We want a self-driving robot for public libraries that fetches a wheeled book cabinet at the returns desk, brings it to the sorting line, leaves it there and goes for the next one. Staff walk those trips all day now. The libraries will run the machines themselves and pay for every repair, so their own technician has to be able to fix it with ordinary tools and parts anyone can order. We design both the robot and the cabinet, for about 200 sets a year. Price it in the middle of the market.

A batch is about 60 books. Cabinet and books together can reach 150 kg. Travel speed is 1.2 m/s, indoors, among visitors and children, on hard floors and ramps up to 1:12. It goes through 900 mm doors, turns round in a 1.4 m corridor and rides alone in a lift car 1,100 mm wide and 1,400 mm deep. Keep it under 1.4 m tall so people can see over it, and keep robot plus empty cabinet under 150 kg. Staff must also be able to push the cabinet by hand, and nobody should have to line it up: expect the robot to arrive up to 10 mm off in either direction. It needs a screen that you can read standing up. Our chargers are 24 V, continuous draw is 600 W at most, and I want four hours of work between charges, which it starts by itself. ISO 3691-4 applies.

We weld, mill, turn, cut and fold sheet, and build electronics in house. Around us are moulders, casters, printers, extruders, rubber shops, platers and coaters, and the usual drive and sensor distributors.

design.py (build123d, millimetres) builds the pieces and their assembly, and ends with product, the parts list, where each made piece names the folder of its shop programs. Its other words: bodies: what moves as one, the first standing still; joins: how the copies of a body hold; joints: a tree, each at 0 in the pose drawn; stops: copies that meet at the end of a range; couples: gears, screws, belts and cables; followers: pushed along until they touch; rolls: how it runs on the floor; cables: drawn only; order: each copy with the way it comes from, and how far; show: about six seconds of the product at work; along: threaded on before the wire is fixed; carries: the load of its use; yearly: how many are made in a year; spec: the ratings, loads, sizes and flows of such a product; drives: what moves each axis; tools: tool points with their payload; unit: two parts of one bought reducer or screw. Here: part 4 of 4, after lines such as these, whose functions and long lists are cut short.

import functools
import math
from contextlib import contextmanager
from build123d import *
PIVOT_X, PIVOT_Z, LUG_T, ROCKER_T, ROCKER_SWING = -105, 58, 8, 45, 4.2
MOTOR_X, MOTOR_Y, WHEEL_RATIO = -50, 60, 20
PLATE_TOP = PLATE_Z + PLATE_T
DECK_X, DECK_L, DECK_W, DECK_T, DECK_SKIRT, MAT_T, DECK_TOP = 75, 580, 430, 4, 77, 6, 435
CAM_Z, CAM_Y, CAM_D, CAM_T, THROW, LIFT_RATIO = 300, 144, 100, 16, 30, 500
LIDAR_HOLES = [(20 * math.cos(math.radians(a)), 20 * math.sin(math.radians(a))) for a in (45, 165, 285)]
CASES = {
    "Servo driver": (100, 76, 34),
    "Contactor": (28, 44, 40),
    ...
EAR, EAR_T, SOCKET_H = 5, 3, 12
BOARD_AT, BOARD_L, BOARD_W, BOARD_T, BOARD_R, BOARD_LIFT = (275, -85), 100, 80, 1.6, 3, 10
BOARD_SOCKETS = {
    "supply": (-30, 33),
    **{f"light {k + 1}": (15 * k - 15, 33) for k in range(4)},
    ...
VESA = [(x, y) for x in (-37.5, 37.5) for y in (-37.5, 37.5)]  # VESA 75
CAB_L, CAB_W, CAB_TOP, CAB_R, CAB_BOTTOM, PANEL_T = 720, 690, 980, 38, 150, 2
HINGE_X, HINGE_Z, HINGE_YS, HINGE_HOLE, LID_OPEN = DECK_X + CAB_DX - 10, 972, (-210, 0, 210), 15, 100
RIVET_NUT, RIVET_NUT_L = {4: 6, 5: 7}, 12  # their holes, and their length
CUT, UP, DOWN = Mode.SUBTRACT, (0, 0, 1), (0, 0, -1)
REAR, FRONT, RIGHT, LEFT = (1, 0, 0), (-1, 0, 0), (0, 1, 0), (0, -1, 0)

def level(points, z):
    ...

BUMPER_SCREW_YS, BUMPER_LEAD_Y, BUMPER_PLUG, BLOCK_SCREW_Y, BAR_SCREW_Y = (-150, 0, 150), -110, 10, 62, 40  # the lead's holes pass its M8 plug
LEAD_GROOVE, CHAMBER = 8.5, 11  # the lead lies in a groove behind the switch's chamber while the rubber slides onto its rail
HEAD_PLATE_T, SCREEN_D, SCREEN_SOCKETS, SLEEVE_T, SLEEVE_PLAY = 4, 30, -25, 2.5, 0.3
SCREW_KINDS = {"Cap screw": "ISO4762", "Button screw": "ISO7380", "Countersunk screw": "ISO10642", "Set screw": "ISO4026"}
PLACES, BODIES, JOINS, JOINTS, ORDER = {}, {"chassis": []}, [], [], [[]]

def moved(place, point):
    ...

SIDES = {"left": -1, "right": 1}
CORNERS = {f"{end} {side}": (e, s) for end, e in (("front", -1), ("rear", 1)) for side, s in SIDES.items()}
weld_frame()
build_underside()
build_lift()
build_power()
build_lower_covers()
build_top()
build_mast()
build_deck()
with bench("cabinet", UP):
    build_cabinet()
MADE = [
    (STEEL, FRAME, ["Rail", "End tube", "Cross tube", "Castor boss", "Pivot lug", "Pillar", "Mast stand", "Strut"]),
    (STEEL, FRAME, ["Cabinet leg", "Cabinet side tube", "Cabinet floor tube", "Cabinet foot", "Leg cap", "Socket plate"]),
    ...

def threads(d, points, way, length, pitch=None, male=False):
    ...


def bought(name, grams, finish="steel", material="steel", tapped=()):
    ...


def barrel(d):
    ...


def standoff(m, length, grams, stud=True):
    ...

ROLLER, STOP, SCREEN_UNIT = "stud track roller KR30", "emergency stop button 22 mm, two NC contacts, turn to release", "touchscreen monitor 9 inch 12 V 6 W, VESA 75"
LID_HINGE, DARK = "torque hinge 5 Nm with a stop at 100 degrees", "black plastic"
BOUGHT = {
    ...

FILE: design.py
    "Lidar": bought("2D lidar 24 V 3 W, 270 degrees, with Ethernet, field outputs and inputs that choose the field", 170, "#15182a plastic", "plastic", threads(3, level(LIDAR_HOLES, 0), UP, 8)),
    "Depth camera": bought("stereo depth camera, USB 5 V 2 W", 80, DARK, "aluminium"),
    "Mast camera": bought("wide-angle camera module, USB 5 V 1 W", 20, "#c9c9c4 plastic", "plastic"),
    "Drop sensor": bought("time-of-flight drop sensor 24 V 0.5 W, range 1.5 m, aimed 25 degrees down", 25, DARK, "plastic"),
    "Sonar": bought("ultrasonic sensor 5 V, M16", 12, "#d5d5d2 plastic", "plastic", barrel(16)),
    "Inductive switch": bought("inductive switch M12 x 1, flush, range 4 mm, NPN, 10 to 30 V", 25, "chrome", "brass", threads(12, [(0, 0, 0)], DOWN, 40, 1, male=True)),
    "Tape switch": bought("tape switch 16 x 4 x 360", 30, "#e3c018 plastic", "plastic"),
    "End light bar": bought("LED bar 12 V 3 W, blue, 360 long, self-adhesive", 40, "#8fc4ff plastic", "aluminium"),
    "Side light bar": bought("LED bar 12 V 5 W, blue, 560 long, self-adhesive", 60, "#8fc4ff plastic", "aluminium"),
    "Stop button": bought(STOP, 35, "#f0a81c plastic", "plastic", barrel(22)),
    "Stop mushroom": bought(STOP, 10, "#c8281e plastic", "plastic"),
    "Power button": bought("push button 22 mm, 24 V", 30, "stainless steel", tapped=barrel(22)),
    "Brake release button": bought("key switch 22 mm, 24 V, two contacts, key free only when off", 45, "stainless steel", tapped=barrel(22)),
    "Reset button": bought("push button 16 mm, 24 V", 14, "#3a3a3c paint", "aluminium", barrel(16)),
    "Antenna": bought("Wi-Fi blade antenna, through-hole M16", 55, DARK, "plastic", barrel(16)),
    "Panel nut M16": bought("panel nut M16 x 1", 4, "zinc steel", tapped=threads(16, [(0, 0, 0)], UP, 4, 1)),
    "Panel nut M22": bought("panel nut M22 x 1", 6, "zinc steel", tapped=threads(22, [(0, 0, 0)], UP, 4, 1)),
    "Touchscreen": bought(SCREEN_UNIT, 620, "#121216 plastic", "aluminium", threads(4, level(VESA, -SCREEN_D), UP, 8)),
    "Screen panel": bought(SCREEN_UNIT, 180, "#e9eefb plastic", "LCD module"),
    **{f"Rivet nut M{m}": bought(f"rivet nut M{m}, flush head", 2, "zinc steel", tapped=threads(m, [(0, 0, 0)], DOWN, RIVET_NUT_L)) for m in RIVET_NUT},
    "Ring lug": bought("ring lug M4 for 6 mm2, bent 90 degrees", 3, "copper", "copper"),
    "Cable clamp": bought("twin cable clamp for 8 and 5 mm", 6, DARK, "plastic"),
    "Battery pad": bought("self-adhesive foam block 50 x 40 x 9", 3, "black rubber", "foam"),
    "Grommet": bought("split grommet sleeve for a hole of 10 and a cable of 3, 12 long", 1, "black rubber", "rubber"),
    "Hinge base": bought(LID_HINGE, 50, "stainless steel"),
    "Hinge leaf": bought(LID_HINGE, 45, "stainless steel"),
    "Standoff M3x10": standoff(3, 10, 2),
    "Standoff M5x35": standoff(5, 35, 14),
    "Standoff M5x65": standoff(5, 65, 25, stud=False),
    "Standoff M5x75": standoff(5, 75, 32),
    "Standoff M5x100": standoff(5, 100, 43),
    **{f"Bearing {size} {part} ring": {"bought": f"BEARING {size}"} for size in (6004, 6005) for part in ("inner", "outer")},
    **{f"Locknut M{m}": {"bought": f"ISO10511 M{m}"} for m in (4, 10, 16)},
    **{name: {"bought": f"{SCREW_KINDS[name.split(' M')[0]]} M{name.split(' M')[1]}"} for name in PLACES if " screw M" in name},
    **{f"Washer M{m}": {"bought": f"ISO7089 M{m}"} for m in (4, 5, 8)},
    "Dowel": {"bought": "ISO2338 6x16"},
    "Roller nut": {"bought": "ISO4035 M12x1.5"},
    "Thin nut M12": {"bought": "ISO4035 M12x1"},
    "Clinch nut M4": {"bought": "CLINCH M4"},
    "Insert M3": {"bought": "INSERT M3x5"},
    "Insert M4": {"bought": "INSERT M4x8"},
    "E-clip": {"bought": "DIN6799 12"},
}

PIECES = {name: {"folder": name.lower().replace(" ", "_"), "material": material, "finish": finish} for material, finish, names in MADE for name in names}
PIECES["Deck"]["threads"] = threads(12, [(0, 0, 0)], DOWN, DECK_T, 1)

# ======== Harness ========
PLUS, MINUS, POWER, DATA, SAFETY = "#b3261e plastic", "black rubber", "#e0761c plastic", "#8a8f96 plastic", "#e3c018 plastic"


def header(name):
    """A header on the motion board."""
    return BOARD_AT[0] + BOARD_SOCKETS[name][0], BOARD_AT[1] + BOARD_SOCKETS[name][1], PLATE_TOP + BOARD_LIFT + BOARD_T


def terminal(copy, *point):
    """A point of that copy, given in its own coordinates."""
    piece, number = copy.rsplit("-", 1)
    return moved(PLACES[piece][int(number) - 1], point)


def socket(copy, slot, row=0):
    """A straight plug in the rows of sockets on a unit's case."""
    return terminal(copy, 5 * row, 10 * slot, CASES[copy.split("-")[0]][2] + SOCKET_H)


def plug(copy, slot, way):
    """An angled plug on a unit in a side bay; its cable leaves along the case, one way or the other."""
    return terminal(copy, 7 * way, 10 * slot, CASES[copy.split("-")[0]][2] + SOCKET_H / 2)


def cable(d, finish, *corners, on=None):
    """Straight runs between the corners, and bends of three diameters or more; its first end may ride on a moving body."""
    corners, radius = [Vector(c) for c in corners], 5 * math.ceil(3 * d / 5)
    ways = [(b - a).normalized() for a, b in zip(corners, corners[1:])]
    stations = [(corners[0], ways[0])]
    for corner, a, b in zip(corners[1:], ways, ways[1:]):
        half = math.radians(a.get_angle(b)) / 2
        run, middle = radius * math.tan(half), corner + (b - a).normalized() * (radius / math.cos(half) - radius)
        for point, way in ((corner - a * run, a), (middle, (a + b).normalized()), (corner + b * run, b)):
            if (point - stations[-1][0]).dot(way) > 1:
                stations.append((point, way))
    if (corners[-1] - stations[-1][0]).dot(ways[-1]) < 1:
        stations.pop()
    stations.append((corners[-1], ways[-1]))
    if on:  # the first bend hangs free, as slack
        stations = stations[:1] + [(p, way) for p, way in stations[1:] if way.dot(ways[0]) < 0.5 or (p - corners[1]).length > 3 * radius]
    return {"d": d, "finish": finish, "through": [[on if on and not k else "chassis", list(p), list(way)] for k, (p, way) in enumerate(stations)]}


# Rails
#   battery, 24 V 60 A: pack, main switch, main fuse of 50 A; 6 mm2.
#   charging, 30 A: the bars go to the pack's charge port, which is fused and blocks reverse current, so the bars are dead off the dock; 6 mm2.
#   drives, 24 V 45 A peak: two contactors in series, then a fuse of 20 A for each servo driver; 2 x 2.5 mm2.
#   steady 24 V 3 A, from its converter, fused with 5 A: computer 25 W, safety controller 5 W, and through that the lidars 6 W, the drop
#     sensors 2 W, the contactors' coils 4 W, the drivers' logic 6 W and the brakes 14 W.
#   12 V 8 A, from its converter, fused with 7.5 A: touchscreen 6 W, motion board 2 W, and through that the light bars, 16 W.
#   5 V 3 A, from its converter, fused with 2 A: router 3 W, speaker 3 W.
#   brake release, 24 V 0.6 A, fused with 2 A straight off the main fuse: the key switch opens both brakes even when the logic is dead.
# Drivers, 15 A rated and 30 A peak, on the CAN line, which is terminated in the computer and in the pack
#   driver 1: left motor, 11 A rated and 23 A peak, and its brake by the motor cable; its encoder by a cable of its own.
#   driver 2: right motor, brake and encoder, as driver 1.
#   driver 3: lift motor, 6 A rated and 12 A peak, and its encoder; the worm needs no brake.
# Inputs
#   safety controller: both stop buttons, both bumpers, the lidars' field outputs, four drop sensors, both wheels' speeds, reset and the key switch.
#     It chooses the lidars' fields by speed and direction, and grants the computer the narrow docking field only below 0.15 m/s.
#     It holds all reversing to 0.3 m/s.
#     A field or a drop orders a driven stop, then torque off and brakes. A button or a bumper also drops both contactors, until reset.
#   motion board: four sonars, the drop sensors' repeats, the lift's low and high switches, the cabinet switch, and the power button, which
#     only tells the computer to wake or sleep.
#   computer: lidars, safety controller and router by Ethernet, three cameras and the touchscreen by USB.
CABLES = [
    # Motors and encoders; each wheel's pair hangs in a loop, and is gripped by a clamp under the lift plate
    cable(8, POWER, terminal("Drive encoder-1", 12, 0, -158), (-235, -70, 75), (-235, -70, 195), (-140, -70, 195), (-140, -195, 195), (-160, -215, 195), (-160, -255, 195), plug("Servo driver-1", -3, 1), on="left rocker"),  # left motor and brake
    cable(5, DATA, terminal("Drive encoder-1", -12, 0, -158), (-230, -50, 75), (-230, -50, 195), (-135, -50, 195), (-135, -75, 195), (-135, -85, 190), (-135, -255, 190), (-175, -255, 190), (-175, -255, 155), (-170, -255, 145), plug("Servo driver-1", -2, 1), on="left rocker"),  # left encoder
    cable(8, POWER, terminal("Drive encoder-2", -12, 0, -158), (-235, 70, 75), (-235, 70, 195), (-140, 70, 195), (-140, 195, 195), (-160, 215, 195), (-160, 255, 195), plug("Servo driver-2", 3, 1), on="right rocker"),  # right motor and brake
    cable(5, DATA, terminal("Drive encoder-2", 12, 0, -158), (-230, 50, 75), (-230, 50, 195), (-135, 50, 195), (-135, 75, 195), (-135, 85, 190), (-135, 255, 190), (-175, 255, 190), (-175, 255, 155), (-170, 255, 145), plug("Servo driver-2", 2, 1), on="right rocker"),  # right encoder
    cable(8, POWER, terminal("Lift motor-1", 0, 11, 218), (140, -11, 250), (140, -11, 200), (140, 35, 200), (120, 55, 200), (120, 255, 200), (120, 255, 115), plug("Servo driver-3", 3, -1)),  # lift motor
    cable(5, DATA, terminal("Lift motor-1", 0, -11, 218), (170, 11, 250), (170, 11, 200), (170, 255, 200), (135, 255, 200), (135, 255, 165), plug("Servo driver-3", -2, -1)),  # lift encoder
    # Battery and drive rails; the pack's five leads share one plug
    cable(8, POWER, socket("Fuse block-1", -6), (190, -125, 285), (140, -125, 285), (140, -180, 285), (140, -180, 200), (140, -255, 200), (-220, -255, 200), plug("Servo driver-1", 3, 1)),  # supply of the left driver
    cable(8, POWER, socket("Fuse block-1", -3), (190, -95, 285), (190, -25, 285), (110, -25, 285), (110, -25, 200), (110, 255, 200), (-220, 255, 200), plug("Servo driver-2", -3, 1)),  # supply of the right driver
    cable(8, POWER, socket("Fuse block-1", -4.5), (190, -110, 295), (190, -50, 295), (210, -30, 295), (210, 10, 295), (210, 10, 200), (210, 255, 200), (210, 255, 115), plug("Servo driver-3", 3, 1)),  # supply of the lift driver
    cable(5, PLUS, terminal("Battery-1", 30, -220, 88), (195, -230, 200), (373, -230, 200), (373, -40, 200), (373, -40, 130), (373, 10, 130), terminal("Main switch-1", -22, -10, 18)),  # pack to main switch
    cable(5, PLUS, terminal("Main switch-1", -22, 10, 18), (373, -10, 130), (405, -10, 130), (405, -10, 190), (405, -50, 190), (325, -50, 190), (325, -5, 190), (325, -5, 275), (190, -5, 275), socket("Fuse block-1", 6)),  # main switch to main fuse
    cable(5, MINUS, terminal("Battery-1", 15, -220, 88), (180, -230, 190), (180, -180, 190), (150, -180, 190), (150, -180, 275), (150, -75, 275), (190, -75, 275), socket("Fuse block-1", -1)),  # pack to negative bus
    cable(5, PLUS, socket("Fuse block-1", 4), (190, -25, 275), (135, -25, 275), (135, -25, 195), (105, -25, 195), (105, 230, 195), (105, 230, 90), (105, 261, 90), plug("Contactor-1", -1.5, -1)),  # fuse block to first contactor
    cable(5, PLUS, plug("Contactor-1", 1.5, 1), plug("Contactor-2", 1.5, -1)),  # first to second contactor
    cable(5, PLUS, plug("Contactor-2", -1.5, 1), (225, 261, 90), (225, 261, 195), (190, 261, 195), (190, 35, 195), (190, 35, 275), (190, -15, 275), socket("Fuse block-1", 5)),  # second contactor to the drives' fuses
    cable(5, PLUS, terminal("Ring lug-2", 10, 0, 16), (-395, -10, 186), (-380, -10, 195), (-120, -10, 195), (-120, -230, 195), (135, -230, 195), terminal("Battery-1", -30, -220, 88)),  # upper charging bar
    cable(5, MINUS, terminal("Ring lug-1", 10, 0, 16), (-365, -10, 150), (-365, -10, 195), (-365, -265, 195), (150, -265, 195), (150, -230, 195), terminal("Battery-1", -15, -220, 88)),  # lower charging bar
    # Converters and their loads
    cable(5, POWER, socket("Fuse block-1", 2), (190, -45, 275), (170, -45, 275), (160, -45, 270), (-152, -45, 270), (-152, -85, 270), socket("Converter 5 V-1", -2)),  # 5 V converter
    cable(5, POWER, socket("Fuse block-1", 1), (190, -55, 280), (315, -55, 280), (315, 10, 280), (275, 10, 280), socket("Converter 12 V-1", 1)),  # 12 V converter
    cable(5, POWER, socket("Fuse block-1", 3), (190, -35, 280), (85, -35, 280), (65, -55, 280), (50, -55, 280), (35, -55, 270), (-50, -55, 270), (-50, -85, 270), socket("Converter 24 V-1", -2)),  # 24 V converter
    cable(4, POWER, socket("Converter 24 V-1", -1), (-60, -85, 265), (-60, -90, 275), (-60, -90, 295), (65, -90, 295), socket("Computer-1", 2)),  # computer
    cable(4, POWER, socket("Converter 24 V-1", 0), (-70, -85, 285), (-40, -85, 285), (-40, 35, 285), (-40, 35, 240), (-40, 105, 240), (-40, 105, 290), (30, 105, 290), socket("Safety controller-1", -3, -5)),  # safety controller
    cable(4, POWER, socket("Converter 12 V-1", -2), (275, -20, 270), (245, -20, 270), (245, -52, 270), header("supply")),  # motion board
    cable(4, POWER, terminal("Touchscreen-1", 5, SCREEN_SOCKETS, -24), (-423, -5, 1110), (-422, -5, 1088), (-380, -5, 1088), (-380, -5, 305), (-255, -5, 305), (-255, -5, 275), (-255, -45, 275), (155, -45, 275), (165, -50, 275), (275, -50, 275), (275, -10, 275), socket("Converter 12 V-1", -1)),  # touchscreen
    cable(3, POWER, socket("Converter 5 V-1", 0), (-172, -85, 270), (-172, 110, 270), (-5, 110, 270), (5, 110, 275), (150, 110, 275), (150, 145, 275), socket("Router-1", 1)),  # router
    cable(3, POWER, socket("Converter 5 V-1", 2), (-192, -85, 270), (-192, -120, 270), (-250, -120, 270), socket("Speaker-1", 1)),  # speaker
    # Data
    cable(5, DATA, terminal("Touchscreen-1", -5, SCREEN_SOCKETS, -24), (-423, 5, 1110), (-422, 5, 1088), (-380, 5, 1088), (-380, 5, 305), (-300, 5, 305), (-275, 5, 280), (-250, 5, 280), (-250, -60, 280), (25, -60, 280), (40, -60, 295), (65, -60, 295), socket("Computer-1", 5)),  # touchscreen
    cable(4, DATA, terminal("Mast camera-1", 0, 0, 0), (-370, 0, 974), (-370, 0, 305), (-230, 0, 305), (-230, -70, 305), (-230, -70, 275), (5, -70, 275), (25, -70, 295), (65, -70, 295), socket("Computer-1", 4)),  # mast camera
    cable(4, DATA, terminal("Depth camera-1", 12, -30, 15), (-235, -30, 305), (-235, -75, 305), (-235, -75, 275), (0, -75, 275), (20, -75, 295), (35, -75, 295), (45, -80, 295), (65, -80, 295), socket("Computer-1", 3)),  # front depth camera
    cable(4, DATA, terminal("Depth camera-2", 12, 30, 15), (375, -30, 305), (375, -150, 305), (400, -175, 305), (400, -230, 305), (-230, -230, 305), (-230, -190, 305), (-230, -190, 275), (-205, -190, 275), (-185, -190, 295), (-155, -190, 295), (-145, -195, 295), (65, -195, 295), (65, -160, 295), socket("Computer-1", -5)),  # rear depth camera
    cable(4, DATA, terminal("Lidar-1", 0, 3, 0), (-360, -225, 190), (-360, -180, 190), (-205, -180, 190), (-205, -180, 300), (-180, -180, 300), (-165, -195, 300), (65, -195, 300), (65, -150, 300), socket("Computer-1", -4)),  # front lidar
    cable(4, DATA, terminal("Lidar-2", 0, 3, 0), (360, 225, 190), (195, 225, 190), (195, 35, 190), (195, 35, 295), (195, -45, 295), (65, -45, 295), (65, -100, 295), socket("Computer-1", 1)),  # rear lidar
    cable(4, DATA, socket("Router-1", -2), (150, 115, 270), (120, 115, 270), (120, 115, 240), (120, -40, 240), (120, -40, 300), (65, -40, 300), (65, -110, 300), socket("Computer-1", 0)),  # router
    cable(4, DATA, socket("Safety controller-1", -3, 5), (80, 105, 290), (125, 105, 290), (125, 105, 240), (125, -40, 240), (125, -40, 305), (65, -40, 305), (65, -120, 305), socket("Computer-1", -1)),  # safety controller
    cable(3, DATA, socket("Speaker-1", -1), (-250, -140, 275), (-250, -120, 275), (35, -120, 275), (50, -120, 290), (65, -120, 290), (65, -140, 290), socket("Computer-1", -3)),  # speaker
    cable(3, MINUS, terminal("Antenna-1", 0, 0, -18), (-330, -236, 295), (-330, -190, 295), (-330, -190, 275), (-350, -190, 275), (-350, 125, 275), (0, 125, 275), (10, 130, 275), (80, 130, 275), (90, 125, 275), (150, 125, 275), socket("Router-1", -1)),  # left antenna
    cable(3, MINUS, terminal("Antenna-2", 0, 0, -18), (-332, 236, 295), (-332, 190, 295), (-332, 190, 275), (-332, 210, 275), (150, 210, 275), (150, 155, 275), socket("Router-1", 2)),  # right antenna
    # CAN line: computer, motion board, drivers, pack
    cable(3, DATA, socket("Computer-1", -2), (65, -130, 290), (85, -130, 290), (85, -130, 270), (85, -85, 270), (232, -85, 270), header("computer")),
    cable(3, DATA, header("drivers"), (232, -100, 245), (200, -100, 245), (200, 35, 245), (200, 35, 195), (200, 255, 195), (200, 255, 155), plug("Servo driver-3", -1, 1)),
    cable(3, DATA, plug("Servo driver-3", 0, -1), (135, 255, 145), (135, 255, 170), (135, 275, 170), (-190, 275, 170), (-190, 255, 170), plug("Servo driver-2", 0, 1)),
    cable(3, DATA, plug("Servo driver-2", -2, -1), (-210, 255, 100), (-230, 255, 100), (-230, 255, 200), (-230, -255, 200), (-230, -255, 100), (-210, -255, 100), plug("Servo driver-1", 2, -1)),
    cable(3, DATA, plug("Servo driver-1", -1, 1), (-180, -255, 170), (-180, -275, 170), (165, -275, 170), (165, -230, 170), terminal("Battery-1", 0, -220, 88)),
    # Stop circuit
    cable(4, SAFETY, terminal("Stop button-1", 0, 0, -42), (-345, -138, 324), (-345, -138, 280), (-345, 115, 280), (-5, 115, 280), (10, 115, 290), (30, 115, 290), socket("Safety controller-1", -2, -5)),  # front stop button
    cable(4, SAFETY, terminal("Stop button-2", 9, 0, -36), (390, 225, 325), (390, 225, 295), (-225, 225, 295), (-225, 165, 295), (-225, 150, 280), (-225, 125, 280), (-15, 125, 280), (0, 125, 290), (30, 125, 290), socket("Safety controller-1", -1, -5)),  # rear stop button
    cable(3, SAFETY, terminal("Tape switch-1", CHAMBER, 0, BUMPER_LEAD_Y), (-390, -110, 50), (-390, -110, 200), (-245, -110, 200), (-245, 115, 200), (-245, 115, 265), (10, 115, 265), (10, 145, 265), (10, 145, 285), (30, 145, 285), socket("Safety controller-1", 1, -5)),  # nose bumper
    cable(3, SAFETY, terminal("Tape switch-2", CHAMBER, 0, BUMPER_LEAD_Y), (390, 110, 50), (390, 110, 200), (290, 110, 200), (290, 110, 265), (102, 110, 265), (102, 135, 265), (102, 135, 285), (80, 135, 285), socket("Safety controller-1", 0, 5)),  # tail bumper
    cable(4, SAFETY, terminal("Lidar-1", 0, -3, 0), (-360, -231, 190), (-340, -231, 190), (-325, -231, 200), (-240, -231, 200), (-240, 110, 200), (-240, 110, 280), (0, 110, 280), (15, 110, 290), (25, 110, 290), (35, 105, 290), (55, 105, 290), socket("Safety controller-1", -3)),  # front lidar: supply, choice of field and field outputs
    cable(4, SAFETY, terminal("Lidar-2", 0, -3, 0), (360, 231, 190), (140, 231, 190), (140, 195, 190), (140, 195, 290), (140, 165, 290), (80, 165, 290), socket("Safety controller-1", 3, 5)),  # rear lidar
    cable(3, SAFETY, terminal("Drop sensor-1", 24, 0, 22), (-372, -185, 325), (-345, -185, 325), (-345, -185, 290), (-345, -145, 290), (-345, -130, 275), (-345, 120, 275), (-20, 120, 275), (-10, 120, 285), (0, 120, 285), (15, 135, 285), (30, 135, 285), socket("Safety controller-1", 0, -5)),  # front left drop sensor
    cable(3, SAFETY, terminal("Drop sensor-2", 24, 0, 22), (-372, 185, 325), (-340, 185, 325), (-340, 185, 280), (-340, 210, 280), (55, 210, 280), (55, 195, 280), (55, 185, 285), (55, 165, 285), socket("Safety controller-1", 3)),  # front right drop sensor
    cable(3, SAFETY, terminal("Drop sensor-3", 24, 0, 22), (372, 185, 325), (372, 225, 325), (372, 225, 300), (-225, 225, 300), (-225, 120, 300), (-225, 120, 280), (-20, 120, 280), (-10, 120, 290), (55, 120, 290), (55, 145, 290), socket("Safety controller-1", 1)),  # rear right drop sensor
    cable(3, SAFETY, terminal("Drop sensor-4", 24, 0, 22), (372, -185, 325), (372, -225, 325), (372, -225, 300), (-225, -225, 300), (-225, 105, 300), (-225, 105, 280), (-50, 105, 280), (-35, 105, 295), (80, 105, 295), (80, 125, 295), socket("Safety controller-1", -1, 5)),  # rear left drop sensor
    cable(3, SAFETY, terminal("Reset button-1", 0, 0, -26), (-345, 133, 325), (-345, 133, 270), (-330, 133, 270), (-315, 120, 270), (-5, 120, 270), (10, 120, 285), (30, 120, 285), (40, 125, 285), (55, 125, 285), socket("Safety controller-1", -1)),  # reset button
    cable(3, SAFETY, plug("Servo driver-1", 0, 1), (-190, -255, 190), (-190, -275, 190), (-125, -275, 190), (-125, 115, 190), (-125, 115, 260), (10, 115, 260), (10, 155, 260), (10, 155, 285), (30, 155, 285), socket("Safety controller-1", 2, -5)),  # left wheel's speed
    cable(3, SAFETY, plug("Servo driver-2", -1, 1), (-200, 255, 190), (-200, 195, 190), (-220, 195, 190), (-220, 195, 220), (-100, 195, 220), (-90, 200, 220), (30, 200, 220), (30, 200, 285), (30, 165, 285), socket("Safety controller-1", 3, -5)),  # right wheel's speed
    cable(3, SAFETY, plug("Contactor-1", 0, -1), (110, 261, 75), (110, 235, 75), (110, 235, 190), (110, 180, 190), (130, 180, 190), (130, 180, 285), (130, 145, 285), (80, 145, 285), socket("Safety controller-1", 1, 5)),  # coil and mirror contact of the first contactor
    cable(3, SAFETY, plug("Contactor-2", 0, 1), (230, 261, 75), (230, 261, 200), (135, 261, 200), (135, 190, 200), (135, 190, 290), (55, 190, 290), (55, 155, 290), socket("Safety controller-1", 2)),  # coil and mirror contact of the second
    cable(4, SAFETY, socket("Safety controller-1", 2, 5), (80, 155, 290), (80, 185, 290), (130, 185, 290), (130, 185, 190), (130, 255, 190), (130, 255, 135), plug("Servo driver-3", 1, -1)),  # logic supply, stop command and torque off, from driver to driver
    cable(4, SAFETY, plug("Servo driver-3", -1, -1), (145, 255, 155), (130, 265, 155), (110, 265, 155), (110, 265, 200), (-180, 265, 200), (-180, 265, 180), (-180, 255, 165), plug("Servo driver-2", 1, 1)),
    cable(4, SAFETY, plug("Servo driver-2", 2, -1), (-170, 255, 95), (-130, 255, 95), (-130, 255, 190), (-130, -255, 190), (-130, -255, 95), (-170, -255, 95), plug("Servo driver-1", -2, -1)),
    # Keyed brake release
    cable(3, POWER, socket("Fuse block-1", 0), (190, -65, 280), (-265, -65, 280), (-265, -154, 280), (-317, -154, 280), terminal("Brake release button-1", 5, 0, -28)),  # from its own fuse
    cable(3, POWER, terminal("Brake release button-1", -5, 0, -28), (-327, -154, 285), (-327, -185, 285), (-210, -185, 285), (-210, -185, 190), (-210, -255, 190), plug("Servo driver-1", 2, 1)),  # to the brakes, from driver to driver
    cable(3, POWER, plug("Servo driver-1", 1, 1), (-200, -255, 180), (-200, -225, 180), (-235, -225, 180), (-235, -225, 200), (-235, 225, 200), (-235, 225, 180), (-210, 225, 180), (-210, 255, 180), plug("Servo driver-2", -2, 1)),
    cable(3, SAFETY, terminal("Brake release button-1", 0, 6, -28), (-322, -148, 270), (-345, -148, 270), (-345, 115, 270), (5, 115, 270), (5, 135, 270), (5, 135, 290), (55, 135, 290), socket("Safety controller-1", 0)),  # its second contact keeps the torque off
    # Sensors and lights on the motion board
    cable(3, DATA, terminal("Inductive switch-3", 0, 0, -45), (75, 0, 370), (190, 15, 300), (190, 15, 280), (320, 15, 280), (320, -92, 280), header("cabinet"), on="deck"),  # cabinet switch
    cable(3, DATA, terminal("Inductive switch-1", 0, 0, -45), (160, 175, 227), (160, 175, 250), (160, 105, 250), (320, 105, 250), (320, -66, 250), header("low")),  # lift low
    cable(3, DATA, terminal("Inductive switch-2", 0, 0, -45), (30, 175, 284), (30, 175, 255), (145, 175, 255), (145, 105, 255), (320, 105, 255), (320, -78, 255), header("high")),  # lift high
    cable(3, DATA, terminal("Power button-1", 0, 0, -28), (-322, -118, 295), (-275, -118, 295), (-260, -118, 280), (30, -118, 280), (40, -115, 280), (195, -115, 280), (205, -104, 280), (318, -104, 280), header("button")),  # power button
    cable(3, DATA, socket("Safety controller-1", -2, 5), (80, 115, 285), (240, 115, 285), (240, 115, 240), (240, -30, 240), (240, -40, 245), (240, -118, 245), header("drop 1")),  # a drop ahead
    cable(3, DATA, socket("Safety controller-1", -2), (55, 115, 290), (245, 115, 290), (245, 115, 240), (245, -25, 240), (245, -35, 245), (245, -45, 245), (256, -55, 245), (256, -118, 245), header("drop 2")),  # a drop behind
    cable(3, DATA, terminal("Sonar-1", 0, 0, -24), (360, 135, 120), (360, 135, 195), (330, 135, 195), (330, -100, 195), (330, -100, 245), (270, -100, 245), (270, -120, 245), header("sonar 1")),
    cable(3, DATA, terminal("Sonar-2", 0, 0, -24), (365, 40, 120), (365, 40, 195), (335, 40, 195), (335, -100, 195), (335, -100, 250), (280, -100, 250), (280, -120, 250), header("sonar 2")),
    cable(3, DATA, terminal("Sonar-3", 0, 0, -24), (380, -40, 120), (380, -40, 195), (380, -100, 195), (340, -100, 195), (340, -100, 255), (294, -100, 255), (294, -120, 255), header("sonar 3")),
    cable(3, DATA, terminal("Sonar-4", 0, 0, -24), (360, -135, 120), (360, -135, 190), (360, -95, 190), (340, -95, 190), (340, -95, 260), (308, -95, 260), (308, -118, 260), header("sonar 4")),
    cable(3, POWER, terminal("End light bar-1", -155, -2.5, 8), (-295, -145, 220), (-295, -45, 220), (160, -45, 220), (160, -45, 235), (160, -50, 245), (160, -50, 270), (260, -50, 270), header("light 1")),
    cable(3, POWER, terminal("Side light bar-1", -255, -2.5, 8), (-255, 45, 220), (235, 45, 220), (235, -20, 220), (235, -20, 255), (275, -20, 255), (275, -52, 255), header("light 2")),
    cable(3, POWER, terminal("Side light bar-2", -255, -2.5, 8), (255, -195, 220), (345, -195, 220), (345, -195, 260), (345, -52, 260), (290, -52, 260), header("light 3")),
    cable(3, POWER, terminal("End light bar-2", -155, -2.5, 8), (305, 145, 220), (305, 35, 220), (305, 35, 245), (305, -52, 245), header("light 4")),
]

product = {
    "name": "Library book carrier with lifting deck and wheeled cabinet",
    "yearly": 200,
    "pieces": {**PIECES, **BOUGHT},
    "bodies": BODIES,
    "joins": JOINS,
    "joints": JOINTS,
    "stops": [
        *[{"joint": f"{side} rocker", "at": e * ROCKER_SWING, "between": [f"Buffer-{2 * k + 1 + (e > 0)}", f"Rail-{k + 1}"]} for k, side in enumerate(SIDES) for e in (-1, 1)],
        {"joint": "lid", "at": 0, "between": ["Lid-1", "Liner-1"]},
        {"joint": "lid", "at": LID_OPEN, "between": ["Lid-1", "Hinge base-1"]},
    ],
    "couples": [
        *[{"follows": f"{side} rotor", "drive": f"{side} wheel", "ratio": WHEEL_RATIO, "between": [f"Gearbox input-{k + 1}", f"Gearbox output-{k + 1}"], "unit": True} for k, side in enumerate(SIDES)],
        {"follows": "lift rotor", "drive": "cams", "ratio": LIFT_RATIO, "between": ["Lift rotor-1", "Lift worm wheel-1"], "unit": True},
        {"follows": "rear cams", "drive": "cams", "ratio": 1, "between": ["Sprocket-2", "Sprocket-1"], "belt": "Chain-1"},
    ],
    "followers": [
        *[{"joint": "lift", "between": [f"Track roller-{k}", f"Cam-{k}"], "toward": -1} for k in range(1, 5)],
        {"joint": "cabinet", "between": ["Cabinet floor tube-4", "Deck mat-1"], "toward": -1},
    ],
    "drives": [
        *[{"joint": f"{side} wheel", "by": [f"Drive motor-{k + 1}", f"Drive rotor-{k + 1}"], "rated": 11, "peak": 23, "speed": 918, "brake": True} for k, side in enumerate(SIDES)],
        {"joint": "cams", "by": ["Lift motor-1", "Lift rotor-1"], "rated": 68, "peak": 136, "speed": 36},  # 0.32 Nm x 500 x 0.43; the worm locks itself
    ],
    "tools": [{"on": "Deck-1", "at": [DECK_X, 0, DECK_TOP], "payload_kg": 150}],  # the cabinet's 35 kg are part of these 150, which ask 51 Nm of the cams
    "rolls": {"along": FRONT, "wheels": [[f"{side} wheel", f"Tyre-{k + 1}"] for k, side in enumerate(SIDES)] + [[f"{name} castor wheel", f"Castor wheel-{k + 1}"] for k, name in enumerate(CORNERS)]},
    "carries": [{"on": ["Liner-1"], "newtons": 1130}],  # 150 kg on the deck, less the cabinet
    "cables": CABLES,
    "order": ORDER[0],
    "show": [
        {"light": True, "seconds": 0.3},
        {"move": {"roll": 700}, "seconds": 1.6},
        {"move": {"cams": 180}, "seconds": 1.3},
        {"move": {"lid": 90}, "seconds": 0.8},
        {"move": {"lid": 0}, "seconds": 0.7},
        {"move": {"cams": 0}, "seconds": 1.3},
        {"move": {"roll": 0}, "seconds": 1.6},
    ],
    "spec": {"size": [890, CAB_W, 1255], "grams": 115000, "volts": 24, "watts": 600},
}
